**Product:** driverless forklift truck for palletised bags, 3 t

**Who and why**
- Bagging plants and warehouses that stack pallets two high in block lanes, on every shift. Drivers are scarce, and bags get torn by hurried handling.

**What it must do**
- Carry 3,000 kg at a load centre of 500 mm.
- Raise the forks at least 2,700 mm, which also serves a storage deck at 2.6 m.
- Correct a pallet's position by ±50 mm sideways, at any height, without moving the truck.
- Lean a bag load back by at least 3°.
- Travel at 1.4 m/s or more with full load.
- Work an 8 h shift on one 48 V battery. One person with a trolley changes the battery without removing covers.

**Must fit**
- Pallets 1,000 deep by 1,200 wide, with bottom boards.
- Fork mounting to ISO 2328 class 3A.
- Block lanes: truck at most 1,500 mm wide.
- Aisles: at most 2,700 mm long when travelling, forks included.
- Lights hang at 5.2 m. Nothing on the truck may reach them.
- Navigation is by laser from wall reflectors. While travelling it must see over stacks 4.0 m high.
- Upper floors: truck mass 3,000 kg with battery.

**Safety**
- Driverless truck rules of ISO 3691-4. People walk in the aisles.
- Stability to ISO 22915: 4% slope, full load at full height.
- The brakes hold the loaded truck on the same slope without power.

**Environment**
- Indoors, 5 to 40 °C, mineral dust, level concrete.

**Business**
- 150 trucks a year.
- Works cost at most €60,000, battery included.
- At most €50,000 for all moulds and special tools together.

**Open**
- Layout, processes and suppliers.

# The design

**A 1,200 mm pallet in a 1,500 mm lane**

The pallet has bottom boards, so no leg can run under it. Legs outside it need about 1,250 mm between them. At 215 mm a leg that makes 1,680 mm, which is too wide for the lane.

A counterweight truck needs no legs. Its load would sit about 950 mm ahead of the front axle. A margin of 1.3 then asks 3,000 × 0.95 × 1.3 = 3,700 kg m, or 3.7 t of truck with its centre 1 m behind the axle.

I choose a mast that moves 690 mm along two short legs. Right out, the fork faces stand 10 mm beyond the wheel hoods, so a pallet reaches the floor. Drawn back, the load centre is only 5 mm ahead of the load axle, and the truck travels that way. The price is a load 695 mm ahead of the axle when the mast is out: 2,085 kg m. I estimate the truck at 3.4 t, centred 0.80 m behind the axle, which gives 2,730 kg m and a margin of 1.31. Flame-cut slabs of 110, 180 and 200 mm at the drive end supply the missing weight cheaply.

**Where the drive wheel goes**

One reach cylinder on the centre line pulls both sides evenly. A central drive wheel would sweep a 222 mm radius through it and force a pair of cylinders. So the wheel stands 290 mm to one side, with a sprung castor on the other. With 3 t right out, the drive end keeps (2,730 − 2,085)/1.49 = 430 kg. The castor's spring takes 100 kg and leaves 330 kg for grip.

The 35 N m motor through 22:1 gives about 720 N m, or 3.8 kN at the 382 mm wheel. Rolling 6.4 t at 2% takes 1.3 kN. At 480°/s the truck runs at 1.6 m/s.

Turning the wheel at standstill is hardest with the mast drawn back, when it carries about 22 kN: 22,000 × 0.6 × 0.142/4 = 470 N m. A servo through 50:1 and a pinion of 18 teeth on a ring of 90 is rated at 510 N m, with 1,200 N m peak.

**Reach rails and their rollers**

Four rollers, 540 mm apart lengthwise, run in S420 channels of 150 × 60 × 20. The payload alone puts 29.4 × (645 + 540)/540 = 65 kN on the front pair. With the masts it is about 37 kN a roller, against 95 kN rated. The track is the limit: 0.418 × √(37,000 × 206,000/(37 × 54.8)) = 810 MPa. At full side shift one roller takes about 41 kN and presses with 850 MPa. S355 of this thickness keeps flowing above 4 × 345/√3 = 800 MPa, about 6% too little. So the reach rails are S420, whose 400 MPa at this thickness allow 4 × 400/√3 = 920 MPa. Sawn channel still needs no special tooling, but this grade costs more, and the tracks' wear is to be tested. Screws behind bronze plugs set the side play.

The cylinder pulls 12.5 kN at 100 bar. The moving 4.2 t ask 1.6 kN on a 4% slope, and the rest is for friction.

**Two mast stages**

A fixed mast would need rails of about 3.5 m standing up at all times, with their weight high. Three stages add rails and rollers and push the load further forward. Two stages with leaf chains turn 1,500 mm of cylinder stroke into 3,000 mm of lift.

Two 56 mm cylinders stand behind the rails and leave the middle free. They must push 2 × 3,380 kg of load and carriage plus some 290 kg of inner mast: 69 kN, or 140 bar. They are rated at 86 kN. A 45 mm rod, 1,525 mm out of its gland, buckles at 176 kN taken as pinned, against 47 kN at the relief valve.

**Tilt and side shift on one bar**

A hard-chromed 60 mm bar is both tilt pivot and slide. The payload hangs 647 mm ahead of it: 19 kN m, and with the forks' weight about 50 kN on the bronze pads 393 mm below. The 80 mm tilt cylinder gives 88 kN at 175 bar. Sliding resists with 0.2 × (60 + 50) = 22 kN when poorly greased, and the shift cylinder gives at least 25.7 kN.

**Seeing and stopping**

Two scanners at the drive-end corners sweep at 128 mm height, through a 25 mm gap between skirt and cover. A third looks out between the legs under a raised load. A contact edge runs round the drive end and along both sides. The laser head stands on a braced pole, its window starting at 4,457 mm.

Spring brakes act on the motor and in both load wheels. Reached out, grip limits the drive wheel to 330 × 9.81 × 0.6 = 1.9 kN, and the load wheels add 2 × 250/0.17 = 2.9 kN. Together that holds 7.8% of the laden weight. Load valves shut every cylinder when power fails.

**Processes at 150 a year**

The tooling limit rules out pressed panels and large castings. The frame, carriages and mast ties are mostly cut plate, welded, and the rails are sawn. Seats that must align, such as the pivot sleeves', are bored after welding. The cover is one vacuum-formed sheet of 5 mm ABS, drafted to leave its tool. The oil tank is rotationally moulded. Of the made parts, only the wheel hubs are cast, in sand.

Motors, gearboxes, cylinders, rollers, forks, battery, scanners and controllers are bought.

**Hoses and cables**

Those for the mast run through the right leg in a drag chain of 100 mm radius, above the 85 mm that the 16 mm hose needs. Those for the fork carriage then pass over pulleys beside the chain sheaves. The mast's safety signals have a trunk of their own.

**Assembly and service**

The frame is welded and painted first. Drive unit, ballast, wheels and hydraulics follow, then the reach carriage, which rolls in from the open leg ends. The outer mast hangs on two trunnions and four M16 screws. Inner mast, fork carriage and forks come next, and battery, controls, pole and cover last. The battery rolls out sideways through a 282 × 661 mm window. Its latch and isolator are worked from outside the rear wall.

**Check against the brief**

- Payload 3 t: not yet met, and to be tested. The reach tracks bear 850 of the 920 MPa they are allowed at full side shift, where one load wheel also carries about 3.2 t, its full rating. A slope adds to that, so a stronger tyre is needed. The mast tracks are still S355: 29.4 × 810/375 = 64 kN on two carriage rollers is 750 of their 800 MPa, and full side shift makes it about 830. They need S420 too.
- Lift: met, 3,000 mm.
- Side correction: met, ±60 mm at any height. The legs stand 920 mm apart, and a fork frame of 880 mm could shift only 20 mm between them. So it is 920 − 2 × (60 + 10) = 780 mm wide, forks included, which leaves 10 mm beside each leg at full shift. Plain mast blocks would stop the guide bar's ends after 12 mm when the forks are low, so the blocks are notched clear of the bar and its lugs.
- Lean back: met, 4°.
- Speed: met by calculation, 1.6 m/s. With the load out or high I limit it to 0.3 m/s.
- 8 h shift: to be tested. 14.4 kWh allows 1.8 kW on average. Full load at full speed takes 1.3 × 1.6 = 2.1 kW at the wheel, so the buyer's trips per hour must be asked for and summed first.
- Battery change: met, no cover comes off. At 5% the 330 kg roll with 160 N, one person's push. The mast must be out, or it blocks the isolator.
- Pallet and ISO 2328 3A: met, with 45 mm blades and 508 mm over the fork bars. The 1,070 mm forks stand 70 mm past a 1,000 mm pallet, so rows need that gap. Can the lanes give it? If not, the forks must be shorter.
- Width: met, 1,350 mm over the contact edge.
- Length: met, 2,420 mm drawn back.
- Height: met, under 4,600 mm with the backrest fully raised. A 2 m load, leaned back, reaches 3,060 + 2,000 + 80 = 5,140 mm.
- View over 4.0 m stacks: met. Above 2.4 m of lift, a 2 m load hides the reflectors ahead.
- Mass: missed, about 3.4 t estimated. The excess is what keeps the truck upright. Can the upper floors bear 6.4 t laden instead of 6.0 t? Until the buyer has a calculation showing that they can, the truck's routes must leave them out.
- Slope stability: to be tested. I estimate 4.2% with mast flex, so the reserve is thin. A 2 m load has a higher centre than the standard's test load and must be worked out too. If either falls short, the lift must come down toward 2,700 mm.
- Holding on the slope: met by calculation. With the load high the drive wheel may lose its grip, but the load wheels alone hold 4.7%.
- ISO 3691-4: to be tested.
- Dust and temperature: to be tested. The wheel and mast bearings are sealed.
- Cost and tooling: not costed; quotes must be summed against both limits before release. Cut plate, sawn channel, the formed cover and bought drives serve both.

design.py (build123d, millimetres) builds the pieces and their assembly, and ends with product, the parts list, where each made piece names the folder of its shop programs. Its other words: bodies: what moves as one, the first standing still; joins: how the copies of a body hold; joints: a tree, each at 0 in the pose drawn; stops: copies that meet at the end of a range; loops: pins that close a linkage; couples: gears, screws, belts and cables; rolls: how it runs on the floor; cables: drawn only; order: each copy with the way it comes from, and how far; show: about six seconds of the product at work; along: threaded on before the wire is fixed; carries: the load of its use; yearly: how many are made in a year; spec: the ratings, loads, sizes and flows of such a product; drives: what moves each axis; tools: tool points with their payload; unit: two parts of one bought reducer or screw. Part 1 of 6:

FILE: design.py
"""Driverless 3 t reach truck: x across, y toward the fork tips from the red face, z up."""
from functools import cache
from math import acos, atan, atan2, cos, degrees, hypot, pi, radians, sin, tan

from build123d import *


# ---- Travel, and where each axis stands
REACH_STROKE, REACH_OUT = 690, 470  # right out, the fork faces stand 10 beyond the wheel hoods
MAST_STROKE, MAST_UP = 1500, 875
TILT_DOWN, TILT_UP, SHIFT = 2, 4, 60
PAYLOAD_KG, LOAD_CENTRE = 3000, 500

# ---- Standard parts
CLEAR = {3: 3.4, 4: 4.5, 5: 5.5, 6: 6.6, 8: 9, 10: 11, 12: 13.5, 16: 17.5}  # ISO 273 medium
PITCH = {3: 0.5, 5: 0.8, 6: 1, 8: 1.25, 10: 1.5, 12: 1.75, 16: 2}  # ISO 261 coarse
CAP_HEAD = {3: (5.5, 2.5), 4: (7, 3), 5: (8.5, 4), 6: (10, 5), 8: (13, 6), 10: (16, 8), 12: (18, 10), 16: (24, 14), 18: (27, 14), 20: (30, 17)}  # ISO 4762: head, key
BUTTON_HEAD = {5: (9.5, 2.75, 3), 6: (10.5, 3.3, 4), 8: (14, 4.4, 5)}  # ISO 7380: head, height, key
NUT = {5: (8, 4.7), 8: (13, 6.8), 10: (16, 8.4), 16: (24, 14.8)}  # ISO 4032: flats, height
SINK_D = {8: 18.4, 12: 27.4}  # countersinks for ISO 10642
CIRCLIP = {25: (23.9, 1.2, 3), 30: (28.6, 1.5, 3.5), 35: (33, 1.5, 3.9), 45: (42.5, 1.75, 4.7), 60: (57, 2, 5.8)}  # DIN 471: groove, thickness, width
JIG_D, PIN_PLAY, PIN_HEAD, PIN_END, LEAD_IN = 6.6, 0.3, 4, 6, 1
BUTTON_D, BUTTON_HOLE, LATCH_D, LATCH_PIN, PORT_D = 22, 22.3, 20, 12, 40

# ---- Frame
HALF, SIDE_T, PLATE_T, GROUND = 600, 20, 25, 70
INSIDE = HALF - SIDE_T
FACE_R, CORNER_R, BOW_ANGLE = 1750, 100, 15
SEAM_Y, SEAM_Z, TAIL_Y, TAIL_Z, SEAM_GAP = 290, 1222, 780, 1308, 2
LEG_ROOT, LEG_END_Z, LEG_BLEND = (840, 365), 335, 110
WINDOW_Y, WINDOW_Z = (430, 712), (502, 1163)
FLOOR_Z, FLOOR_END = GROUND + PLATE_T, 560
CENTRE_Y, CENTRE_T = 530, 20
DECK_Z, DECK_END, DECK_INSET, DECK_PORT = 535, 430, 30, (-40, 110)
DECK_TOP = DECK_Z + PLATE_T
DECK_GUSSET_Y, DECK_GUSSET_H, DECK_GUSSET_NOSE = 160, 160, 15
BULKHEAD_Y, BULKHEAD_T, BULKHEAD_TOP = 424, 12, 1200
TRAY_Z, TRAY_END = 450, 795
TRAY_TOP = TRAY_Z + PLATE_T
WALL_Y, WALL_T, WALL_TOP, WALL_PORT = 728, 10, 1348, (245, 1270)
SHELF_Z, SHELF_T = 1166, 8
SHELF_TOP = SHELF_Z + SHELF_T
APRON_R, APRON_T, APRON_ANGLE, APRON_FOOT, APRON_TOP = 1742, 10, 31, 13, 345
SKIRT, SKIRT_Z, SKIRT_END = (40, 40, 4, 6), 95, 1584  # width, height, wall, corner
EDGE_W, EDGE_H, EDGE_Z, GLAND_AT, GLAND_D = 35, 44, 93, (585, 126), 16
STOP_AT, STOP_PLATE_D, STOP_PLATE_T = (700, 1215), 56, 6
CHANNEL_W, CHANNEL_H, CHANNEL_T = 150, 60, 20
RAIL_X, RAIL_END = 520, 1925
RAIL_Z = FLOOR_Z + CHANNEL_W / 2
LEG_PLATE_T, LEG_PLATE_END = 10, 1580
AXLE_Y, LOAD_WHEEL_D, LOAD_WHEEL_W, HUB_D = 1770, 340, 125, 270
AXLE_Z, HUB_X = LOAD_WHEEL_D / 2, 527
WHEEL_BEARING, BEARING_X = (60, 110, 22), (535, 607)  # 6212 with C3 clearance for the pressed outer ring
RING_PRESS, SLEEVE_PRESS, TYRE_PRESS = 0.04, 0.08, 0.1  # interference; the tyre's band is sold 0.3 under size on top of that, and is drawn as stretched
AXLE_NUT_D, AXLE_NUT_H, HUB_RECESS = 55, 13, (156, 224, 48)
HOOD_R, HOOD_T, HOOD_X, HOOD_ANGLE, HOOD_CROWN = 185, 6, (462, 654), 236, 116
RAMP_L, RAMP_T, RAMP_SLOPE = 130, 3, 20
RAMP_DROP = AXLE_Z + HOOD_R * cos(radians(RAMP_SLOPE)) - RAMP_L * sin(radians(RAMP_SLOPE)) - RAIL_Z - CHANNEL_W / 2
BRAKE_SCREWS, BRAKE_PIN = [(y, z) for y in (-88, 88) for z in (-35, 35)], 12
BRAKE_PINS = [(95 * cos(radians(a)), 95 * sin(radians(a))) for a in range(0, 360, 120)]
CAP_SCREWS = [(-14, 0), (14, 0)]
BUFFER_D, BUFFER_H, BUFFERS = 40, 30, [(250, 215), (-250, 215)]
REACH_BUFFER_D, REACH_BUFFER_STUD, SQUEEZE = 100, 16, 10  # the reach cylinder has stroke to spare for the buffers' squeeze
RAIL_STOP, RAIL_STOP_SCREWS = (50, 102, 25), (-24, 24)

# ---- Rollers of reach, mast and carriage
ROLLER_D, ROLLER_W, ROLLER_CORE_W, ROLLER_BORE, ROLLER_RACE = 109.6, 40, 30, 45, 70  # picked to the rail from grades 0.4 apart; 37 kN press the track with 810 MPa
ROLLER_GAP, STUB_COLLAR, STUB_END, STUB_PILOT, STUB_SEAT = 45, 3, 40, 40, 10
PLUG_D, PLUG_L, PLUG_DEEP, ADJUSTER, SIDE_PLAY = 20, 14, 12, 10, 0.2  # a screw behind each thrust plug sets the side play at the rails' tightest place

# ---- Drive and steering, about the steering axis
STEER_X, STEER_Y, WHEEL_D, WHEEL_W, RIM_D = -290, 280, 382, 142, 305
WHEEL_Z, SWING_R = WHEEL_D / 2, 222
MODULE, RING_TEETH, PINION_TEETH, BACKLASH = 4, 90, 18, 0.25
PINION_X = MODULE * (RING_TEETH + PINION_TEETH) / 2
CARRIER_Z, GEAR_Z, GEAR_W, PINION_Z, PINION_W = DECK_Z - PLATE_T, 460, 40, 458, 46
PINION_BORE, KEY_W, KEY_H, KEYWAY, KEY_SEAT = 28, 8, 7, 17.3, 10  # DIN 6885
BEVEL_X, HELICAL_RATIO, BEVEL_RATIO, PLANET_RATIO = -115, 4, 5.5, 50
MOTOR_D, MOTOR_H, MOTOR_PILOT, SERVO_PILOT, BRAKE_H = 236, 330, 150, 85, 66
INPUT_Z, SPLINE, PHASES = (400, 440), 22, (-36, 0, 36)
CARRIER_BOLTS = [(x, y) for x in (-162, 162) for y in (-98, 98)]
CARRIER_JIG = [(-190, 0), (150, 0), (0, -125), (0, 125)]  # the holes that hold it on the mill
MOTOR_BOLTS = [(x, y) for x in (-99, 99) for y in (-99, 99)]
SERVO_BOLTS = [(x, y) for x in (-45, 45) for y in (-45, 45)]
RACE_BOLTS = [(120 * cos(radians(a)), 120 * sin(radians(a))) for a in range(0, 360, 60)]
CASE_BOLTS = [(161 * cos(radians(a)), 161 * sin(radians(a))) for a in (-120, -70, -20, 20, 70, 120)]
WHEEL_BOLTS = [(55 * cos(radians(a)), 55 * sin(radians(a))) for a in range(0, 360, 72)]

# ---- Castor and ballast
CASTOR_X, CASTOR_Y, CASTOR_D, CASTOR_TRAIL = 360, 300, 250, 50
CASTOR_BOLTS = [(x, y) for x in (-95, 95) for y in (-90, 90)]
BALLAST_T = 180
BALLAST = [(40, 420), (40, 185), (-10, 185), (-10, 80), (-70, 80), (-70, 185), (-160, 92), (-160, 35), (0, 25), (170, 34), (330, 58), (520, 108), (570, 170), (570, 420)]
BALLAST_Z = DECK_Z - BALLAST_T
WEIGHT_X, WEIGHT_T, WEIGHT_Y = 50, 110, 95
CORNER_WEIGHT, CORNER_WEIGHT_T = (-370, 325), 200  # behind the drive wheel, which they load
BALLAST_BOLTS = [(75, 245), (290, 160), (278, 370), (530, 200)]

# ---- Hydraulic supply
PUMP_X, PUMP_Y, PUMP_MOTOR_D, PUMP_MOTOR_H, PUMP_PORT_X = 150, 245, 210, 320, 44
STAND_W, STAND_SPAN, STAND_H, STAND_FOOT, STAND_T, STAND_BEND = 210, 190, 115, 55, 5, 6
STAND_FEET = [(x, y) for x in (-75, 75) for y in (-130, 130)]
STAND_TOP = DECK_TOP + BUFFER_H + STAND_H
PUMP_MOTOR_BOLTS = [(x, y) for x in (-76, 76) for y in (-50, 50)]
PUMP_PILOT, PUMP_BOLTS = 82.55, [(-53.2, 0), (53.2, 0)]  # SAE A two-bolt flange
TANK, TANK_R, TANK_WALL, TANK_X = (270, 270, 410), 25, 5, 423  # it stands in the fan's stream
TANK_Y = BULKHEAD_Y - BULKHEAD_T - TANK[1] / 2
FILTER_AT, FILLER_AT, NECK_D, NECK_H, NECK_THREAD = (60, -82), (-60, -82), 50, 16, 42  # both lift out in front of the wiring
SUCTION_AT, SUCTION_D, SPIGOT_L = (-8, 80), 40, 30  # of 24 l the cylinders take 7.9, which leaves 165 of oil over the spigot
SUCTION_Z = DECK_TOP + SUCTION_AT[1]
STRAP_W, STRAP_T, STRAP_Z, STRAP_FOOT, WAIST = 40, 2, 790, 24, 5
STRAP = (TANK[0] - 2 * WAIST + 2 * STRAP_T, TANK[1] - WAIST + STRAP_T)
STRAP_SCREW_X = STRAP[0] / 2 + 14
VALVE_AT, VALVE_BOLTS, VALVE_PORTS, COILS, RISER_Y = (-45, 790), [(-72, 0), (72, -35)], (-70, -52, -34, -16, 4), (-45, -17, 11), 385

# ---- Battery and electrics: length, width, height, and where each stands
BATTERY, BATTERY_Y, TRACK_H, TRACK_Y, TRACK_SCREWS = (1140, 270, 653), 571, 30, (528, 665), (-520, 0, 520)
BATTERY_X, BATTERY_Z = BUFFER_H - INSIDE + BATTERY[0] / 2, TRAY_TOP + TRACK_H
BATTERY_STOP_H, BATTERY_BUFFERS = 100, [(BATTERY_Y + y, 550) for y in (-96, 96)]
BATTERY_GUIDE, BATTERY_GUIDE_Z = (10, 20, 1100), 830
LATCH_AT, ISOLATOR_AT, PLUG_AT, PLUG = (542, 1000), (-10, 1295), (-500, 490), (84, 36)  # latch and isolator are worked from outside the rear wall
SINK, SINK_T, SINK_Z = (1120, 215), 10, 1090
SINK_Y = BULKHEAD_Y - BULKHEAD_T - SINK_T
SINK_SCREWS = [(x, SINK_Z + z) for x in (-545, -47, 545) for z in (-90, 90)]
INVERTER, SERVO_DRIVE, CONTACTOR, FUSE = (220, 175, 70), (130, 175, 55), (80, 80, 56), (110, 130, 40)
ON_SINK = {INVERTER: [(-410, SINK_Z), (-170, SINK_Z)], SERVO_DRIVE: [(30, SINK_Z)], CONTACTOR: [(200, 1130), (320, 1130)], FUSE: [(450, 1120)]}
COMPUTER, SAFETY, SWITCH, CONVERTER, FUSE_BOX, JUNCTION = (230, 150, 60), (260, 110, 70), (120, 80, 35), (170, 95, 45), (90, 70, 40), (110, 50, 35)
ON_SHELF = {COMPUTER: [(-400, 630)], SAFETY: [(-150, 640)], SWITCH: [(55, 650)], CONVERTER: [(210, 645)], FUSE_BOX: [(530, 620)]}
SAFETY_PORTS = ["supply", "right stop", "contactor 2", "contactor 1", "valve supply", "network", "steering torque", "reach encoder", "right brake", "left brake", "right edge", "left edge",
                "mast", "steering encoder", "right scanner", "left scanner", "pump torque", "drive encoder", "drive torque", "left stop", "panel"]
WAYS = {INVERTER: (4, 5), SERVO_DRIVE: (4, 1), CONTACTOR: (1, 2), FUSE: (1, 4), COMPUTER: (12, 0), SAFETY: (len(SAFETY_PORTS), 0),
        SWITCH: (4, 0), CONVERTER: (2, 2), FUSE_BOX: (5, 0), JUNCTION: (6, 4)}  # sockets, studs
FLANGE_T, FLANGE_W, SOCKET_H = 5, 16, 8
BOARD, BOARD_T, BOARD_AT, BOARD_LIFT = (160, 100), 1.6, (400, 640), 10
BOARD_HOLES = [(x, y) for x in (-74, 0, 74) for y in (-44, 44)]
BOARD_PLUGS = [*((x, -40) for x in (-60, -44, -28, -12, 12, 28, 44, 60)), (52, 20)]  # supply, CAN, three valves, horn, fan, pressure sensor; safety contacts
SCANNER_AT, SCANNER_TURN, EARS = (541, 142), 48, [(-38, 0), (38, 0)]
SCAN_Z, SCAN_PLANE, SCANNER_PLATE_T = 128, 72, 8  # the corner scanners hang head down and sweep the gap between the skirt and the cover's hem
SCANNER_PLATE = [(420, 60), (545, 100), (INSIDE, 150), (INSIDE, 320), (560, 320), (560, 265), (520, 178), (420, 100)]
FAN_AT, HORN_AT = (-525, 240), (-510, 860)

# ---- Red cover
COVER_T, COVER_Z, KNEE_Z, KNEE_R, LEAN, SHOULDER_R = 5, 140, 560, 2000, 5.7, 60
CHEEK_X, CHEEK_DRAFT = 598, 1.2  # draft on the cheeks
ROOF_R, ROOF_Y, ROOF_Z = 3000, 850, 1372
SUNK, TROUGH_X, TROUGH_SLOPE, BLEND_R = 12, 460, 18, 20
FACE = Pos(0, 0, KNEE_Z) * Rot(-LEAN, 0, 0)
SHIELD = [(460, -85), (660, 1050)]  # half outlines on FACE
MOUNT, MOUNT_R, MOUNT_SUNK = [(75, 60), (140, 240), (150, 440), (255, 525), (255, 540)], 1700, 3
PANEL_SLOPE, PANEL, PANEL_T = 15, (470, 215, 45), 3
PODIUM = Pos(0, 350, 1330) * Rot(PANEL_SLOPE, 0, 0)
PANEL_WINDOW, PANEL_SCREWS = (410, 180, 25), [(x, y) for x in (-220, 220) for y in (-55, 55)]
DISPLAY_AT, DISPLAY, DISPLAY_CUT, DISPLAY_SCREWS = (-20, -28), (200, 120), (160, 90), [(-91, 0), (91, 0)]
BUTTON_ROW, KEY_AT, BUZZER_AT = [(-160 + 80 * k, 66) for k in range(5)], (145, -25), (-165, -25)
ARCH, ARCH_TOP = (436, 307), 331  # half widths at the hem and at the top
EYE_Y, EYE_TOP = (105, 165), 195
VENT, VENT_SLANT, VENTS = (72, 18), 28, [(150 + 4 * k, 655 + 42 * k) for k in range(5)]
POST_NOTCH, ROUTER_R, TAIL_CLIP = 512, 9, 25
COVER_SCREWS, ROOF_SCREW_Y, COVER_LUG = [(268, 260), (268, 1000)], 360, (36, 8)
BADGE, BADGE_T, BADGE_Z, TAPE = [(123, 0), (290, 100), (308, 147), (150, 133), (125, 112)], 3, 418, 0.1
TRIM, TRIM_T, TRIM_Z = [(282, 142), (378, 0), (398, 0), (291, 158)], 2, 146
PLINTH = [(325, 0), (275, 72)]

# ---- Upper frame and pole; LOFT is the top of the hoop, from its foremost point
LOFT_SLOPE, LOFT_Y, LOFT_Z, LOFT_T = 19, 80, 1929, 8
LOFT = Pos(0, LOFT_Y, LOFT_Z) * Rot(-LOFT_SLOPE, 0, 0)
HOOP, HOOP_HALF, HOOP_R, HOOP_CORNER, HOOP_END = (50, 40, 3, 6), 505, 700, 330, 760
POST, POST_X, POST_CAP_T = (120, 60, 5, 8), 445, 6
POST_Y = WALL_Y + POST[1] / 2
STRUT, STRUT_X, STRUT_Z, STRUT_LEAN = (40, 30, 3, 5), 300, (1200, 1445), 40
STRUT_Y = WALL_Y + STRUT[1] / 2
PLATFORM_END, PLATFORM_PORT = 420, (235, 360)
POLE_D, POLE_WALL, POLE_Y, POLE_TOP = 70, 3, 340, 4335
FOOT_D, FOOT_BOLTS = 220, [(x, y) for x in (-62, 62) for y in (-62, 62)]
GUSSET, GUSSET_T = (66, 150), 6
COLLAR_D, COLLAR_WALL, COLLAR_H, COLLAR_Z = 82, 5.8, 110, (3270, 2410)
COLLAR_SCREWS = [(turn, z) for turn in (-16, 16) for z in (-38, 38)]
BRACE_D, BRACE_WALL, BRACE_FLAT, BRACE_EYE = 32, 2, 40, 15
LUG_W, LUG_H, LUG_T = 30, 30, 6
BRACES = [(30, 455, COLLAR_Z[0]), (150, 455, COLLAR_Z[0]), (270, 190, COLLAR_Z[1])]  # bearing, foot from the pole, height of the collar
HEAD_PLATE, HEAD_T, HEAD_LIFT = 138, 6, 55
HEAD_POSTS, LIDAR_BOLTS = [(x, y) for x in (-58, 58) for y in (-58, 58)], [(-35, 0), (35, 0)]
LAMP_Z, LAMP_DIP = 62, 30
LAMP_AIM = Pos(0, 0, LAMP_Z) * Rot(90 - LAMP_DIP, 0, 0)
LINE_LAMP_AT, SPOT_LAMP_AT, SIDE_LAMP_X, AERIALS, LOFT_BOX_AT = (20, 130), (-185, 205), 545, [(-250, 150), (-218, 135)], (200, 265)

SLED_X, SLED_T, SLED_Z, SLED_Y = RAIL_X - CHANNEL_T - ROLLER_GAP, 40, 100, (1025, 1636)
SLED_IN = SLED_X - SLED_T
SLED_ROLLERS, SLED_TIE_Y, SLED_WALL_Y, SLED_WALL_TOP = (1060, 1600), CENTRE_Y + BUFFER_H + REACH_OUT, 1270, 340
TRUNNION_Y, TRUNNION_Z, TRUNNION_D, SADDLE_BOLT, SADDLE_H = 1535, 430, 50, 46, 22
RAM_Z, RAM_BASE_Y, RAM_EYE_Y, RAM_EYE_W, CLEVIS_T, CLEVIS_PIN = 160, 55, 1355, 64, 25, 25
SLED_JIG = [(x, z) for x in (1330, 1500) for z in (160, 330)]
FOOT_SCREWS = [(x, z) for x in (180, -180) for z in (150, 210)]
CHAIN_WAY_X, CHAIN_WAY, CHAIN_WAY_Z, CHAIN_LINK = (RAIL_X + INSIDE) / 2, (54, 38), (145, 345), 35  # it lies in the trough of the leg
CHAIN_WAY_R = (CHAIN_WAY_Z[1] - CHAIN_WAY_Z[0]) / 2  # EN 857 hose needs 85 at DN8 and 75 at DN6
CHAIN_WAY_Y = ((860, 1140), (1130, 1235))
REACH_SENSOR_AT, WIRE_OFF = (120, 350), 20

# ---- Mast, as posed
OUTER_X, OUTER_Y, OUTER_Z = 375, 1450, (85, 1870)
INNER_X, INNER_Y, INNER_Z = OUTER_X - CHANNEL_T - ROLLER_GAP, 1477, (90 + MAST_UP, 2090 + MAST_UP)
OUTER_BACK, INNER_BACK = OUTER_Y - CHANNEL_W / 2, INNER_Y - CHANNEL_W / 2
TRACK_W, TRACK_FROM, LOW_ROLLER_Z, TOP_ROLLER_Z = 40, INNER_Z[0] + 265, INNER_Z[0] + 50, 2070
CHEEK_T, CHEEK_Y, CHEEK_Z = 20, (1138, 1535), (1800, 2112)
BEAM, BEAM_Y = (60, 80, 6, 9), 1178
ANCHOR_TIE_Y, ANCHOR_TIE_Z, OUTER_TIE_Z, TIE_T = 1260, (1815, 1900), (700, 830), 20
BLOCK_T, BLOCK_Y, BLOCK_Z, BLOCK_NOTCH = 35, (1330, 1575), (380, 835), (1540, 480)  # above and before the notch's corner the guide bar and its lugs pass
LIFT_X, LIFT_Y, LIFT_D, LIFT_BORE, LIFT_ROD, LIFT_TOP, LIFT_SPIGOT = 300, 1315, 70, 56, 45, 1790, 30
LIFT_Z, LIFT_PORT, STAY_Z, STAY_T = OUTER_Z[0] + PLATE_T, 40, 1672, 15
INNER_TIE_T, INNER_TIE_H, INNER_TIES, HEAD_TIE_Z = 15, 100, (INNER_Z[0] + 55, 1440), 2685
SEAT_Z, CROWN_X, CROWN_Y = 2690, 330, 1285
CROWN_Z = INNER_Z[1] - PLATE_T
CHAIN_X, CHAIN_R, CHAIN_D, SHEAVE_Y, SHEAVE_Z, SHEAVE_W = 196, 75, 15, 1360, 2845, 44
SHEAVE_BEARING, WEB_T, WEB_GAP = (35, 62, 36), 20, 50
HOSE_X, HOSE_D, PULLEY_W, CLAMP_SCREWS = 130, 12, 40, [(-22, 0), (22, 0)]
ANCHOR_Z, ANCHOR_H, ANCHOR_NECK = ANCHOR_TIE_Z[0] + 10, 70, 30  # a nut on each side of the plate sets and locks the chain's length
TAB_X, TAB_T, MARKER_AT, FLASHER_AT, BEACON_AT, MAST_STOP_AT = 428, 8, (1420, 1352), (405, 1345), (1465, 1622), (OUTER_Y, 1110)
HEIGHT_SENSOR_AT, DIVIDER_AT, MAST_BOX_AT, CLAMP_Z = (-100, 1325), (60, 765), (-190, 765), 1858
SAFETY_BOX_AT, SLACK_SWITCH_AT = (200, 765), (-CHAIN_X, 1885)
CARRIAGE_STOP = (30, 60, 20)  # ISO 3691-1 over-travel stop

FORK_T, FORK_W, FORK_L, FORK_H, FORK_HEEL, FORK_TIP, FORK_TAPER = 45, 125, 1070, 640, (25, 40), 14, 560
TIP_SENSOR, FORK_SOCKET, SOCKET_X = (30, 24, 10), 335, 25
FORK_X, FORK_Y, FORK_Z = 325, 1700, 15 + 2 * MAST_UP
BAR_T, BAR_H, BAR_HALF = 45, 120, 390  # at full shift the bars clear the legs by 10
CLASS_H, CLASS_LIFT, LIP_W, LIP_H, LIP_ANGLE = 508, 76, 21.5, 16, 20  # ISO 2328 class 3A
BAR_Y, BAR_Z = FORK_Y - BAR_T, (FORK_Z + CLASS_LIFT, FORK_Z + CLASS_LIFT + CLASS_H)
LIP_TOP = LIP_W - LIP_H * tan(radians(LIP_ANGLE))
NOTCHES, NOTCH = [s * x for s in (1, -1) for x in range(145, FORK_X + 1, 60)], (19, 14)  # open fore and aft, so that the hook takes the pull
LOCK_Y, LOCK_D, LOCK_PITCH, HOOK_W, HOOK_H, HOOK_PLAY = 14, 18, 2.5, 80, 25, 0.6
CARRIAGE_X, CARRIAGE_Y, CARRIAGE_TOP = INNER_X - CHANNEL_T - ROLLER_GAP, (1411, 1550), 2400
CARRIAGE_IN = CARRIAGE_X - PLATE_T
CARRIAGE_ROLLERS, BRIDGE_Z = (1880, 2255), 1950
PIVOT_Y, PIVOT_Z, GUIDE_D, SLEEVE_D, BOSS_R = 1598, 2290, 60, 72, 52
SLEEVE_PLAY, SLEEVE_LAND, GREASE_GROOVE, NIPPLE_D = 0.3, 36, (5, 1), 6  # press and chrome leave 0.24, in which the laden bar can slope
NIPPLE_Y, GREASE_Z = PIVOT_Y - 6, -PLATE_T / 2
CARRIAGE_JIG = [(y, z) for y in (1445, 1520) for z in (2080, 2200)]
GUIDE_LUG_X, GUIDE_LUG_T, GUIDE_PLAY = CARRIAGE_X + 10 + SHIFT, 40, 0.1  # the seats on this axis are bored in line after welding
ARM_X, PAD, PAD_X = CARRIAGE_IN - 1, (90, 70, 8), 160
PUSH_Y, PUSH_Z = BAR_Y - PAD[2], (1850, 1966)
PAD_SCREWS, PAD_SINK, PAD_GROOVE = [(-28, 0), (28, 0)], 15.5, (54, 8, 1.5)
PUSH_RIB, KEEPER_W, KEEPER_H, KEEPER_PLAY, KEEPER_SCREWS = (35, 20), 70, 24, 2, [(x, 11.5) for x in (-20, 20)]
TILT_Z, TILT_BASE_Y, TILT_EYE_Y, TILT_EYE_W = 1897, 1437, 1596, 40
SHIFTER_X, SHIFTER_Y, SHIFTER_Z, SHIFTER_D, SHIFTER_EYE, SHIFTER_BOLT = (-150, 190), 1668, 1999, 60, 16, 20
SELECTOR_AT, CARRIAGE_BOX_AT, CAMERA_Z, LOAD_SENSOR_X = (HOSE_X - 10, 1490), (-HOSE_X + 10, 1490), 2244, 266
REST_Y, REST_TOP, REST_TUBE, REST_WALL, REST_CORNER, REST_LEG = 1675, 3318, 25, 3, 120, 150
REST_FLAT, REST_FLAT_Z, REST_BOLTS = (45, 10), (2115, 3160), (2135, 2210)  # lowered, flats and bolts pass over the wheel hoods
REST_RAILS, REST_RAIL, REST_BAR_D, REST_BARS = (2465, 2895), (35, 8), 16, [124 * k for k in range(-2, 3)]


# ======== Drawing aids
ALONG_X, ALONG_Y, FLIP = Rot(0, 90, 0), Rot(-90, 0, 0), Rot(180, 0, 0)
CUT, KEEP = Mode.SUBTRACT, Mode.INTERSECT


def span(size):
    return -size / 2, size / 2


def moved(points, x, y):
    return [(x + u, y + v) for u, v in points]


def mirrored(points):
    """An outline from its right half."""
    return [*points, *[(-x, y) for x, y in reversed(points)]]


def outline(points, mode=Mode.ADD):
    turn = sum(a[0] * b[1] - a[1] * b[0] for a, b in zip(points, [*points[1:], points[0]]))
    Polygon(*(points if turn > 0 else points[::-1]), align=None, mode=mode)


def patch(x, y, radius=0, mode=Mode.ADD):
    with Locations((sum(x) / 2, sum(y) / 2)):
        if radius:
            RectangleRounded(x[1] - x[0], y[1] - y[0], radius, mode=mode)
        else:
            Rectangle(x[1] - x[0], y[1] - y[0], mode=mode)


def discs(points, d, mode=Mode.ADD):
    with Locations(*points):
        Circle(d / 2, mode=mode)


def holes(points, d):
    discs(points, d, CUT)


def round_at(sketch, points, radius):
    fillet([sketch.vertices().sort_by_distance((*p, 0))[0] for p in points], radius)


def block(x, y, z, radius=0, mode=Mode.ADD, at=Location()):
    with BuildSketch(Plane(at).offset(z[0])) as plan:
        patch(x, y, radius)
    extrude(plan.sketch, z[1] - z[0], mode=mode)


def drum(d, z, points=((0, 0),), mode=Mode.ADD, at=Location()):
    with Locations(*[at * Pos(x, y, sum(z) / 2) for x, y in points]):
        Cylinder(d / 2, z[1] - z[0], mode=mode)


def bore(d, z, points=((0, 0),), at=Location()):
    drum(d, z, points, CUT, at)


def hexagon(flats, z, mode=Mode.ADD):
    with BuildSketch(Plane.XY.offset(z[0])) as plan:
        RegularPolygon(flats / 2, 6, major_radius=False)
    extrude(plan.sketch, z[1] - z[0], mode=mode)


def sunk_holes(d, frames, depth):
    with Locations(*frames):
        CounterSinkHole(CLEAR[d] / 2, SINK_D[d] / 2, depth, counter_sink_angle=90)


def turned(points, mode=Mode.ADD, at=Location()):
    """A solid of revolution about z through (diameter, z)."""
    with BuildSketch(Plane(at * Plane.XZ.location)) as half:
        outline([(d / 2, z) for d, z in points])
    revolve(half.sketch, Axis(at.position, Plane(at).z_dir), mode=mode)


def box_section(w, h, wall, r):
    RectangleRounded(w, h, r)
    RectangleRounded(w - 2 * wall, h - 2 * wall, r - wall, mode=CUT)


def channel_section():
    patch(span(CHANNEL_W), (0, CHANNEL_H))
    patch(span(CHANNEL_W - 2 * CHANNEL_T), (CHANNEL_T, CHANNEL_H), mode=CUT)


def clip_end(d, z, end):
    """The last steps of a shaft: a DIN 471 groove from z, and a lead-in."""
    groove, thick, _ = CIRCLIP[round(d)]
    return [(d, z), (groove, z), (groove, z + thick + 0.1), (d, z + thick + 0.1), (d, end - LEAD_IN), (d - 2 * LEAD_IN, end)]


def bow_sizes(half, front_r, corner_r):
    """Of a bow: the straight between its front arc and its corner, and how far back its sides begin."""
    s, c = sin(radians(BOW_ANGLE)), cos(radians(BOW_ANGLE))
    straight = (half - front_r * s - corner_r * (1 - s)) / c
    return straight, front_r * (1 - c) + straight * s + corner_r * c


def bow(half, front_r, corner_r, end, out=0.0, shut=False):
    """A U with a bowed front at y = 0 and sides back to end, drawn larger by out."""
    straight, side = bow_sizes(half, front_r, corner_r)
    with BuildLine(mode=Mode.PRIVATE) as path:
        step = Line((half + out, end), (half + out, side))
        for radius, angle in ((corner_r, 90 - BOW_ANGLE), (front_r, 2 * BOW_ANGLE)):
            step = JernArc(step @ 1, step % 1, radius + out, -angle)
            step = Line(step @ 1, step @ 1 + (step % 1) * straight)
        step = JernArc(step @ 1, step % 1, corner_r + out, BOW_ANGLE - 90)
        Line(step @ 1, (-half - out, end))
        if shut:
            Line((-half - out, end), (half + out, end))
    return Face(path.wire()) if shut else path.wire()


def gear_outline(teeth):
    """Involute teeth of 20 degrees, one of them on +x."""
    pitch, pressure = MODULE * teeth / 2, radians(20)
    base, root, tip = pitch * cos(pressure), pitch - 1.25 * MODULE, pitch + MODULE
    start = max(base, root)

    def flank(r, tooth, side):
        roll = acos(min(base / r, 1))
        a = 2 * pi * tooth / teeth + side * ((pi * MODULE / 2 - BACKLASH) / (2 * pitch) + tan(pressure) - pressure - tan(roll) + roll)
        return r * cos(a), r * sin(a)

    edges = []
    for k in range(teeth):
        for side in (-1, 1):
            edges.append(Edge.make_three_point_arc(*(flank(r, k, side) for r in (start, (start + tip) / 2, tip))))
            if start > root:
                edges.append(Edge.make_line(flank(root, k, side), flank(start, k, side)))
        edges += [Edge.make_line(flank(tip, k, -1), flank(tip, k, 1)), Edge.make_line(flank(root, k, 1), flank(root, k + 1, -1))]
    return Face(Wire(edges))


def feet(size):
    """The screw holes of an electric unit: four on a large one, two on a small one."""
    x, y = size[0] / 2 - FLANGE_W / 2, size[1] / 2 - FLANGE_W / 2
    return [(-x, -y), (x, y), (x, -y), (-x, y)][: 4 if size[0] > 200 else 2]


def all_feet(units):
    return [p for size, places in units.items() for at in places for p in moved(feet(size), *at)]


def loft_z(y, lift=0.0):
    """Height at y of the plane that lies lift above the hoop."""
    return LOFT_Z - (y - LOFT_Y) * tan(radians(LOFT_SLOPE)) + lift / cos(radians(LOFT_SLOPE))


def loft_y(y, lift=0.0):
    """How far down the slope that point lies."""
    return (y - LOFT_Y - lift * sin(radians(LOFT_SLOPE))) / cos(radians(LOFT_SLOPE))


def brace_frames(bearing, reach, height):
    """Where a brace's upper lug, its lower lug and the brace itself lie, and its length between the bolts."""
    upright = Pos(0, POLE_Y, 0) * Rot(0, 0, bearing) * Rot(90, 0, 0)
    fall = tan(radians(LOFT_SLOPE))
    slope = -atan(fall * sin(radians(bearing)))
    foot = loft_z(POLE_Y + reach * sin(radians(bearing)), LOFT_T) + fall * abs(cos(radians(bearing))) * LUG_T / 2
    low, high = (reach - LUG_H * sin(slope), foot + LUG_H * cos(slope)), (COLLAR_D / 2 + LUG_H, height)
    lean = degrees(atan2(low[0] - high[0], high[1] - low[1]))
    brace = upright * Pos(*low, LUG_T / 2 + BRACE_WALL) * Rot(0, 0, lean) * ALONG_Y * Pos(0, 0, -BRACE_EYE)
    lugs = upright * Pos(*high, -LUG_T / 2) * Rot(0, 0, -90), upright * Pos(*low, -LUG_T / 2) * Rot(0, 0, degrees(slope))
    return *lugs, brace, hypot(high[0] - low[0], high[1] - low[1])


def cheek_x(y):
    return CHEEK_X + (y - SEAM_Y) * tan(radians(CHEEK_DRAFT))


def seam_z(y):
    return SEAM_Z + (y - SEAM_Y) * (TAIL_Z - SEAM_Z) / (TAIL_Y - SEAM_Y)


POLE_Z, POLE_AT = loft_z(POLE_Y, 2 * LOFT_T), (0, loft_y(POLE_Y, 2 * LOFT_T))
POST_L, POST_CAP_Y = loft_z(POST_Y, -HOOP[1] - POST_CAP_T) - TRAY_TOP, loft_y(POST_Y, -HOOP[1] - POST_CAP_T)
STRUT_L = (loft_z(STRUT_Y) - STRUT_Z[1]) * cos(radians(LOFT_SLOPE)) / cos(radians(STRUT_LEAN + LOFT_SLOPE))
RAIL_STOP_Y = SLED_ROLLERS[1] + REACH_STROKE - REACH_OUT + ROLLER_D / 2 + RAIL_STOP[0] / 2
RAM_GRIP, TILT_GRIP = RAM_EYE_W + 1 + 2 * CLEVIS_T, TILT_EYE_W + 1 + 2 * CLEVIS_T
SHEAVE_GRIP = CHAIN_X + WEB_GAP / 2 + WEB_T - HOSE_X + PULLEY_W / 2 + 0.5
LUG_REACH = SEAM_Y + SEAM_GAP - COVER_SCREWS[0][0]
CHAIN_SCREWS = [(0, -35), (0, -15)]
ARM_SCREWS = [(SLED_X - SLED_T / 2 - CHAIN_WAY_X, y) for y in (-37, -13)]
SCANNERS = [Pos(s * SCANNER_AT[0], SCANNER_AT[1], SCAN_Z + SCAN_PLANE) * Rot(0, 0, s * SCANNER_TURN) * FLIP for s in (1, -1)]
SEAM_SLOPE = atan2(TAIL_Z - SEAM_Z, TAIL_Y - SEAM_Y)
ROOF_SCREW = (ROOF_SCREW_Y, seam_z(ROOF_SCREW_Y) - SEAM_GAP + (LUG_REACH - 0.15) / cos(SEAM_SLOPE))
COVER_SEATS = [Pos(s * cheek_x(y), y, z) * Rot(0, 0, -s * CHEEK_DRAFT) * Plane((0, 0, 0), (0, 1, 0), (s, 0, 0)).location for y, z in [*COVER_SCREWS, ROOF_SCREW] for s in (1, -1)]


def screws_on(frames, points, z=0.0, turn=Location()):
    return [at * Pos(x, y, z) * turn for at in frames for x, y in points]


# ======== Frame
def make_side_plate():
    front, top = SEAM_Y + SEAM_GAP, (TAIL_Y + 20, seam_z(TAIL_Y + 20) - SEAM_GAP)
    with BuildPart() as part:
        with BuildSketch() as flat:
            outline([(front, GROUND), (AXLE_Y, GROUND), (AXLE_Y, LEG_END_Z), LEG_ROOT, top, (front, seam_z(front) - SEAM_GAP)])
            round_at(flat, [LEG_ROOT], LEG_BLEND)
            round_at(flat, [top], 15)
            holes([(AXLE_Y, AXLE_Z)], 2 * HOOD_R)
            patch((AXLE_Y - 110, AXLE_Y), (AXLE_Z, LEG_ROOT[1]), mode=CUT)
            patch(WINDOW_Y, WINDOW_Z, 3, CUT)
            holes([STOP_AT], STOP_PLATE_D + PIN_PLAY)
            holes([GLAND_AT], GLAND_D)
        extrude(amount=SIDE_T)
    return part.part


def make_stop_plate():  # IEC 60947-5-1, 22 mm, in a panel of 6 at most
    return ring(BUTTON_HOLE, STOP_PLATE_D, STOP_PLATE_T)


def make_floor_plate():
    with BuildPart() as part:
        with BuildSketch():
            add(bow(HALF, FACE_R, CORNER_R, SEAM_Y + SEAM_GAP, shut=True))
            patch(span(2 * INSIDE), (SEAM_Y, FLOOR_END))
            holes([(STEER_X, STEER_Y)], 2 * SWING_R)
            with Locations((STEER_X + PINION_X / 2, STEER_Y)):
                SlotCenterToCenter(PINION_X, 172, mode=CUT)  # the steering motor passes on its way up
            holes([(CASTOR_X, CASTOR_Y)], 390)
            holes([(at.position.X, at.position.Y) for at in screws_on(SCANNERS, EARS)], CLEAR[12])  # for the scanners' screws and their driver
        extrude(amount=PLATE_T)
    return part.part


def make_scanner_plate():  # it also ties the apron's end to the side plate
    with BuildPart() as part:
        with BuildSketch():
            outline(SCANNER_PLATE)
            discs([(0, FACE_R)], 2 * (APRON_R - APRON_T), KEEP)
            holes([(at.position.X, at.position.Y) for at in screws_on(SCANNERS[:1], EARS)], 6)
        extrude(amount=SCANNER_PLATE_T)
    return part.part


def make_centre_plate():
    with BuildPart() as part:
        with BuildSketch():
            patch(span(2 * INSIDE), (FLOOR_Z, TRAY_Z))
            patch(span(90), (RAM_Z - 40, RAM_Z + 130), 30, CUT)  # reach cylinder and its hose
            patch((RAIL_X + 4, HALF), (CHAIN_WAY_Z[0], CHAIN_WAY_Z[0] + 70), 8, CUT)  # hoses to the drag chain
            holes(BUFFERS, REACH_BUFFER_STUD)
            holes(moved(EARS, *REACH_SENSOR_AT), 6)
        extrude(amount=CENTRE_T)
    return part.part


def make_drive_deck():
    with BuildPart() as part:
        with BuildSketch():
            add(bow(HALF, FACE_R, CORNER_R, DECK_END, -DECK_INSET, shut=True))
            patch(span(2 * INSIDE), (SEAM_Y + 10, DECK_END))
            with Locations((STEER_X, STEER_Y)):
                patch(span(250), (-160, 125), 20, CUT)
                patch((0, PINION_X + 62), span(124), 12, CUT)
                holes(CARRIER_BOLTS, CLEAR[16])
            patch((-84, 36), (RISER_Y - 55, RISER_Y + 14), 6, CUT)  # hoses and leads
            holes([DECK_PORT], PORT_D)
            holes(moved(STAND_FEET, PUMP_X, PUMP_Y), 8)
            holes([(FAN_AT[0] + v, FAN_AT[1] + u) for u, v in EARS], 6)
        extrude(amount=PLATE_T)
        sunk_holes(12, screws_on([Location()], BALLAST_BOLTS, PLATE_T), PLATE_T)
    return part.part


def make_deck_gusset():
    """It takes the drive wheel's load and pull from the deck's overhang into side plate and corner weight."""
    root, foot = CORNER_WEIGHT[1], DECK_Z - DECK_GUSSET_H
    with BuildPart() as part:
        with BuildSketch():
            outline([(DECK_GUSSET_Y, DECK_Z), (DECK_GUSSET_Y, DECK_Z - DECK_GUSSET_NOSE), (SEAM_Y + 10, foot), (root, foot), (root, DECK_Z)])
        extrude(amount=PLATE_T)
    return part.part


def make_battery_tray():
    with BuildPart() as part:
        with BuildSketch():
            patch(span(2 * INSIDE), (CENTRE_Y - CENTRE_T, TRAY_END))
            holes([(x, y) for x in TRACK_SCREWS for y in TRACK_Y], 8)
        extrude(amount=PLATE_T)
    return part.part


def make_bulkhead():
    with BuildPart() as part:
        with BuildSketch():
            patch(span(2 * INSIDE), (DECK_TOP, BULKHEAD_TOP))
            holes(SINK_SCREWS + moved(VALVE_BOLTS, *VALVE_AT), 8)
            holes([(TANK_X + s * STRAP_SCREW_X, STRAP_Z) for s in (1, -1)] + moved(EARS, *HORN_AT), 6)
        extrude(amount=BULKHEAD_T)
    return part.part


def make_rear_wall():
    with BuildPart() as part:
        with BuildSketch() as flat:
            patch(span(2 * INSIDE), (TRAY_TOP, WALL_TOP))
            round_at(flat, [(INSIDE, WALL_TOP), (-INSIDE, WALL_TOP)], 30)
            holes([WALL_PORT, ISOLATOR_AT], PORT_D)
            holes(moved(EARS, *ISOLATOR_AT), 6)
            holes([LATCH_AT], LATCH_D)
        extrude(amount=WALL_T)
    return part.part


def make_shelf():
    with BuildPart() as part:
        with BuildSketch():
            patch(span(2 * INSIDE), (BULKHEAD_Y, WALL_Y - WALL_T))
            with Locations(PLUG_AT):
                RectangleRounded(PLUG[0] + 2, PLUG[1] + 2, 6, mode=CUT)
                holes([(v, u) for u, v in EARS], 6)
            holes(all_feet(ON_SHELF), 6)
            holes(moved(BOARD_HOLES, *BOARD_AT), 3)
        extrude(amount=SHELF_T)
    return part.part


def make_battery_stop():  # it bars the left window
    with BuildPart() as part:
        with BuildSketch():
            patch((WINDOW_Y[0] + PIN_PLAY, WINDOW_Y[1] - PIN_PLAY), (WINDOW_Z[0], WINDOW_Z[0] + BATTERY_STOP_H), 4)
            holes(BATTERY_BUFFERS, 8)
        extrude(amount=SIDE_T)
    return part.part


def make_battery_guide():
    with BuildPart() as part:
        block(*map(span, BATTERY_GUIDE))
    return part.part


def make_apron():
    with BuildPart() as part:
        for angle, low in ((APRON_FOOT, FLOOR_Z), (APRON_ANGLE, COVER_Z)):  # the scanners look under its wings
            with BuildSketch(Plane.XZ.rotated((0, 0, -90 - angle / 2))):
                patch((APRON_R - APRON_T, APRON_R), (low - FLOOR_Z, APRON_TOP - FLOOR_Z))
            revolve(revolution_arc=angle)
    return part.part


def make_skirt():
    path = bow(HALF, FACE_R, CORNER_R, SKIRT_END, SKIRT[0] / 2)
    with BuildPart() as part:
        with BuildSketch(Plane.XZ.offset(-SKIRT_END)):
            with Locations((HALF + SKIRT[0] / 2, 0)):
                box_section(*SKIRT)
        sweep(path=path)
    return part.part


def make_reach_rail():
    with BuildPart() as part:
        with BuildSketch():
            channel_section()
        extrude(amount=RAIL_END - CENTRE_Y)
        bore(STUB_PILOT + PIN_PLAY, (0, CHANNEL_T), [(0, CENTRE_Y - AXLE_Y)], ALONG_Y)
        bore(12, (0, CHANNEL_T), [(x, CENTRE_Y - RAIL_STOP_Y) for x in RAIL_STOP_SCREWS], ALONG_Y)
        sunk_holes(8, screws_on([ALONG_Y], [(z, CENTRE_Y - AXLE_Y + y) for y, z in BRAKE_SCREWS], CHANNEL_T), CHANNEL_T)
    return part.part


def make_leg_plate():
    with BuildPart() as part:
        with BuildSketch():
            patch(span(INSIDE - RAIL_X), (FLOOR_END, LEG_PLATE_END))
            holes(moved(CHAIN_SCREWS, 0, CHAIN_WAY_Y[0][0]), 6)
        extrude(amount=LEG_PLATE_T)
    return part.part


def make_leg_keel():  # it closes the leg and backs the flange that the rollers run on
    x = RAIL_X - CHANNEL_H
    with BuildPart() as part:
        with BuildSketch() as flat:
            outline([(x, FLOOR_END), (INSIDE, FLOOR_END), (INSIDE, LEG_PLATE_END), (RAIL_X, LEG_PLATE_END), (RAIL_X, RAIL_END), (x, RAIL_END)])
            round_at(flat, [(RAIL_X, LEG_PLATE_END)], 15)
        extrude(amount=PLATE_T)
    return part.part


def make_frame_weight():
    with BuildPart() as part:
        block((WEIGHT_Y, CENTRE_Y - CENTRE_T), (FLOOR_Z, BALLAST_Z - 10), (0, WEIGHT_T), 15)
    return part.part


def make_corner_weight():
    with BuildPart() as part:
        with BuildSketch() as flat:
            patch((-INSIDE, CORNER_WEIGHT[0]), (CORNER_WEIGHT[1], CENTRE_Y - CENTRE_T))
            holes([(STEER_X, STEER_Y)], 2 * SWING_R + 8)
            fillet(flat.vertices(), 6)
        extrude(amount=CORNER_WEIGHT_T)
    return part.part


def make_wheel_axle():
    """Its pilot ends flush with the inside of the rail's web, on which the thrust plugs slide."""
    seat, nut, end = BEARING_X[0] - RAIL_X, BEARING_X[1] + WHEEL_BEARING[2] - RAIL_X, HOOD_X[1] - RAIL_X
    d = WHEEL_BEARING[0]
    with BuildPart() as part:
        turned([(0, -CHANNEL_T), (STUB_PILOT - 2, -CHANNEL_T), (STUB_PILOT, 1 - CHANNEL_T), (STUB_PILOT, 0), (76, 0), (76, seat - 1), (74, seat), (d, seat), (d, nut - 3), (d - 2, nut - 2),
                (AXLE_NUT_D, nut - 2), (AXLE_NUT_D, end - 1.5), (AXLE_NUT_D - 3, end), (0, end)])
        turned([(52, nut - 2), (d, nut - 2), (d, nut + 2), (52, nut + 2)], CUT)  # thread relief
        bore(8, (end - 18, end), CAP_SCREWS)
    return part.part


def make_wheel_hood():
    with BuildPart() as part:
        for angle, start in ((HOOD_CROWN, 0), (HOOD_ANGLE, HUB_X - HOOD_X[0])):  # the flanks stop short of the rail and the brake's lead
            with BuildSketch(Plane.XZ.rotated((0, 0, 90 - angle / 2))):
                patch((HOOD_R - HOOD_T, HOOD_R), (start, HOOD_X[1] - HOOD_X[0]))
            revolve(revolution_arc=angle)
    return part.part


def make_hood_ramp():
    """It runs off the hood at a tangent and turns down onto the rail."""
    s, c = sin(radians(RAMP_SLOPE)), cos(radians(RAMP_SLOPE))
    inner, outer, foot = (RAMP_L, 0), (RAMP_L + RAMP_T * (1 - s) / c, RAMP_T), (RAMP_L + RAMP_DROP * s, -RAMP_DROP * c)
    with BuildPart() as part:
        with BuildSketch(Plane.XZ) as section:
            outline([(0, 0), inner, foot, (foot[0] + RAMP_T * c, foot[1] + RAMP_T * s), outer, (0, RAMP_T)])
            round_at(section, [inner], RAMP_T)
            round_at(section, [outer], 2 * RAMP_T)
        extrude(amount=(INSIDE - HOOD_X[0]) / 2, both=True)
    return part.part


def make_wheel_cover():
    with BuildPart() as part:
        with BuildSketch() as flat:
            Circle(HOOD_R)
            patch(span(400), (GROUND - AXLE_Z, 200), mode=KEEP)
            fillet(flat.vertices().group_by(Axis.Y)[0], 20)
            holes(CAP_SCREWS, CLEAR[8])
        extrude(amount=HOOD_T)
    return part.part


def make_wheel_spacer():  # the nut clamps both inner rings through it
    length = BEARING_X[1] - BEARING_X[0] - WHEEL_BEARING[2]
    with BuildPart() as part:
        drum(72, (0, length))
        bore(WHEEL_BEARING[0] + PIN_PLAY, (0, length))
    return part.part


def hub_recesses():
    """The cast hollows on both sides of the hub's web, with draft."""
    inner, outer, deep = HUB_RECESS
    for floor, way in ((deep, -1), (LOAD_WHEEL_W - deep, 1)):
        with BuildSketch(Plane.XZ) as half:
            outline([(inner / 2, floor), (outer / 2, floor), (outer / 2 + 5, floor + 60 * way), (inner / 2 - 5, floor + 60 * way)])
            round_at(half, [(inner / 2, floor), (outer / 2, floor)], 10)
        revolve(half.sketch, mode=CUT)


def make_wheel_hub():
    w, seat, rim = LOAD_WHEEL_W, WHEEL_BEARING[1] - RING_PRESS, HUB_D + TYRE_PRESS
    near, far = BEARING_X[0] + WHEEL_BEARING[2] - HUB_X, BEARING_X[1] - HUB_X
    with BuildPart() as part:
        turned([(seat + 2, 0), (HUB_D - 4, 0), (HUB_D - 0.6, 2), (HUB_D - 0.6, 29), (rim, 32), (rim, w - 2), (HUB_D - 4, w),
                (seat + 2, w), (seat, w - 1), (seat, far), (100, far), (100, near), (seat, near), (seat, 1)])
        hub_recesses()
        bore(BRAKE_PIN + 0.5, (HUB_RECESS[2], HUB_RECESS[2] + 16), BRAKE_PINS)
    return part.part


def make_rail_stop():
    with BuildPart() as part:
        with BuildSketch():
            RectangleRounded(*RAIL_STOP[:2], 4)
            holes([(0, z) for z in RAIL_STOP_SCREWS], CLEAR[12])
        extrude(amount=RAIL_STOP[2])
    return part.part


def make_cover_lug():
    with BuildPart() as part:
        with BuildSketch():
            Circle(COVER_LUG[0] / 2 - 6)
            outline([(0, 12), (0, -12), (LUG_REACH - 0.2, -COVER_LUG[0] / 2), (LUG_REACH - 0.2, COVER_LUG[0] / 2)])
            holes([(0, 0)], 6)
        extrude(amount=COVER_LUG[1])
    return part.part

def make_ballast():
    with BuildPart() as part:
        with BuildSketch() as flat:
            outline(BALLAST)
            fillet(flat.vertices(), 15)
        extrude(amount=BALLAST_T)
        bore(12, (BALLAST_T - 28, BALLAST_T), BALLAST_BOLTS)
        bore(12, (0, 26), moved(CASTOR_BOLTS, CASTOR_X, CASTOR_Y))
    return part.part


# ======== Drive bay
def make_drive_carrier():
    with BuildPart() as part:
        with BuildSketch() as flat:
            Circle(SWING_R - 6)
            Rectangle(500, 284, mode=KEEP)
            with Locations((PINION_X / 2, 0)):
                SlotCenterToCenter(PINION_X, 160)
            round_at(flat, [(200, 80), (200, -80)], 15)
            holes([(0, 0)], MOTOR_PILOT)
            holes([(PINION_X, 0)], SERVO_PILOT)
            for points, d in ((CARRIER_JIG, JIG_D), (CARRIER_BOLTS, 16), (RACE_BOLTS, 12), (MOTOR_BOLTS, 10), (moved(SERVO_BOLTS, PINION_X, 0), 8)):
                holes(points, d)
        extrude(amount=PLATE_T)
    return part.part


def make_steering_pinion():
    with BuildPart() as part:
        with BuildSketch() as teeth:
            add(gear_outline(PINION_TEETH))
            fillet([v for v in teeth.vertices() if hypot(v.X, v.Y) < MODULE * (PINION_TEETH / 2 - 1)], MODULE / 2)
            holes([(0, 0)], PINION_BORE)
            patch((0, KEYWAY), span(KEY_W), mode=CUT)
        extrude(amount=PINION_W)
    return part.part


def hat_section(width, height, foot, t, r):
    """A top hat of sheet t, width and height outside, standing on y = 0."""
    x = width / 2
    with BuildSketch(mode=Mode.PRIVATE) as hat:
        outline([(x - t, 0), (x + foot, 0), (x + foot, t), (x, t), (x, height), (-x, height), (-x, t), (-x - foot, t), (-x - foot, 0), (t - x, 0), (t - x, height - t), (x - t, height - t)])
        round_at(hat, mirrored([(x, t), (x - t, height - t)]), r)
        round_at(hat, mirrored([(x - t, 0), (x, height)]), r + t)
    return hat.sketch


def make_pump_stand():
    with BuildPart() as part:
        extrude(Plane.XZ * hat_section(STAND_SPAN, STAND_H, STAND_FOOT, STAND_T, STAND_BEND), STAND_W / 2, both=True)
        block(span(112), span(140), (STAND_H - STAND_T, STAND_H), 30, CUT)
        block((35 - STAND_H, -35), span(110), span(STAND_SPAN), 15, CUT, ALONG_X)
        bore(CLEAR[10], (STAND_H - STAND_T, STAND_H), [(y, x) for x, y in PUMP_MOTOR_BOLTS])
        bore(CLEAR[8], (0, STAND_T), [(y, x) for x, y in STAND_FEET])
    return part.part


def tank_body(inset):
    """The tank as a solid, with a waist for its strap."""
    waist, half = STRAP_Z - DECK_TOP, STRAP_W / 2 + inset / 5
    with BuildPart(mode=Mode.PRIVATE) as body:
        for z, less in ((inset, 0), (waist - half - 12, 0), (waist - half, WAIST), (waist + half, WAIST), (waist + half + 12, 0), (TANK[2] - inset, 0)):
            with BuildSketch(Plane.XY.offset(z)):
                RectangleRounded(TANK[0] - 2 * (inset + less), TANK[1] - 2 * (inset + less), TANK_R - inset - less)
        loft(ruled=True)
        fillet(body.faces().filter_by(Plane.XY).edges(), TANK_R - WAIST - inset)
    return body.part


def make_oil_tank():
    top = (TANK[2] - 2 * TANK_WALL, TANK[2])
    with BuildPart() as part:
        add(tank_body(0))
        add(tank_body(TANK_WALL), mode=CUT)
        bore(NECK_D, top, [FILTER_AT, FILLER_AT])
        bore(SUCTION_D, (-TANK[0] / 2, 0), [(-SUCTION_AT[1], SUCTION_AT[0])], ALONG_X)
    return part.part


def make_tank_strap():
    with BuildPart() as part:
        extrude(Plane.XZ * hat_section(*STRAP, STRAP_FOOT, STRAP_T, STRAP_T), STRAP_W / 2, both=True)
        bore(CLEAR[6], (0, STRAP_T), [(STRAP_SCREW_X, 0), (-STRAP_SCREW_X, 0)])
    return part.part


def make_cooling_plate():
    with BuildPart() as part:
        with BuildSketch():
            with Locations((0, SINK_Z)):
                RectangleRounded(*SINK, 8)
            holes(SINK_SCREWS, CLEAR[8])
            holes(all_feet(ON_SINK), 6)
        extrude(amount=SINK_T)
    return part.part


# ======== Red cover and what it carries
def cover_form(inset, hem, tail, drop):
    """The cover's plain form, inset from its skin; drop gives the underside draft."""
    top, knee = ROOF_Z + 100, KNEE_Z - inset * tan(radians(LEAN / 2))
    with BuildPart(mode=Mode.PRIVATE) as body:
        with BuildSketch(Plane(Pos(0, FACE_R) * Rot(0, 0, -50) * Pos(0, -FACE_R) * Plane.YZ.location)) as face:
            outline([(inset, 0), (1200, 0), (1200, top), (inset + (top - knee) * tan(radians(LEAN)), top), (inset, knee)])
            round_at(face, [(inset, knee)], KNEE_R - inset)
        revolve(axis=Axis((0, FACE_R, 0), (0, 0, 1)), revolution_arc=100)
        with BuildSketch(Plane.YZ.offset(-HALF - 100)):  # crowned roof
            discs([(ROOF_Y, ROOF_Z - ROOF_R)], 2 * (ROOF_R - inset))
            outline([(-10, hem), (tail, hem - drop), (tail, top), (-10, top)], KEEP)
        extrude(amount=2 * HALF + 200, mode=KEEP)
        with BuildSketch():  # cheeks
            outline(mirrored([(cheek_x(y) - inset, y) for y in (-20, 900)]))
        extrude(amount=top, mode=KEEP)
        fillet([e for e in body.edges() if abs(e.center().X) > INSIDE - inset and e.bounding_box().max.Y < SEAM_Y], CORNER_R - inset)
        fillet([e for e in body.edges() if e.bounding_box().min.Z > SEAM_Z and e.center().Y < tail - 1], SHOULDER_R - inset)
    return body.part


def relief(points, flank, depths, inset):
    """A field on the face that grows by flank for each mm of depth."""
    with BuildPart(mode=Mode.PRIVATE) as field:
        for deep in depths:
            with BuildSketch(Plane(FACE * Plane.XZ.offset(-deep - inset * hypot(1, 1 / flank)).location)):
                outline(mirrored(points))
                offset(amount=flank * deep, kind=Kind.INTERSECTION)
        loft(ruled=True)
    return field.part


def creases(body):
    """The sharp edges of the cover's relief."""
    faces = {}
    for face in body.faces():
        for edge in face.edges():
            if (edge @ 0.5).Z > ARCH_TOP and (edge @ 0.5).Y < TAIL_Y - 2:
                faces.setdefault(edge, []).append(face)
    return [edge for edge, two in faces.items() if two[0].normal_at(edge @ 0.5).get_angle(two[-1].normal_at(edge @ 0.5)) > 5]
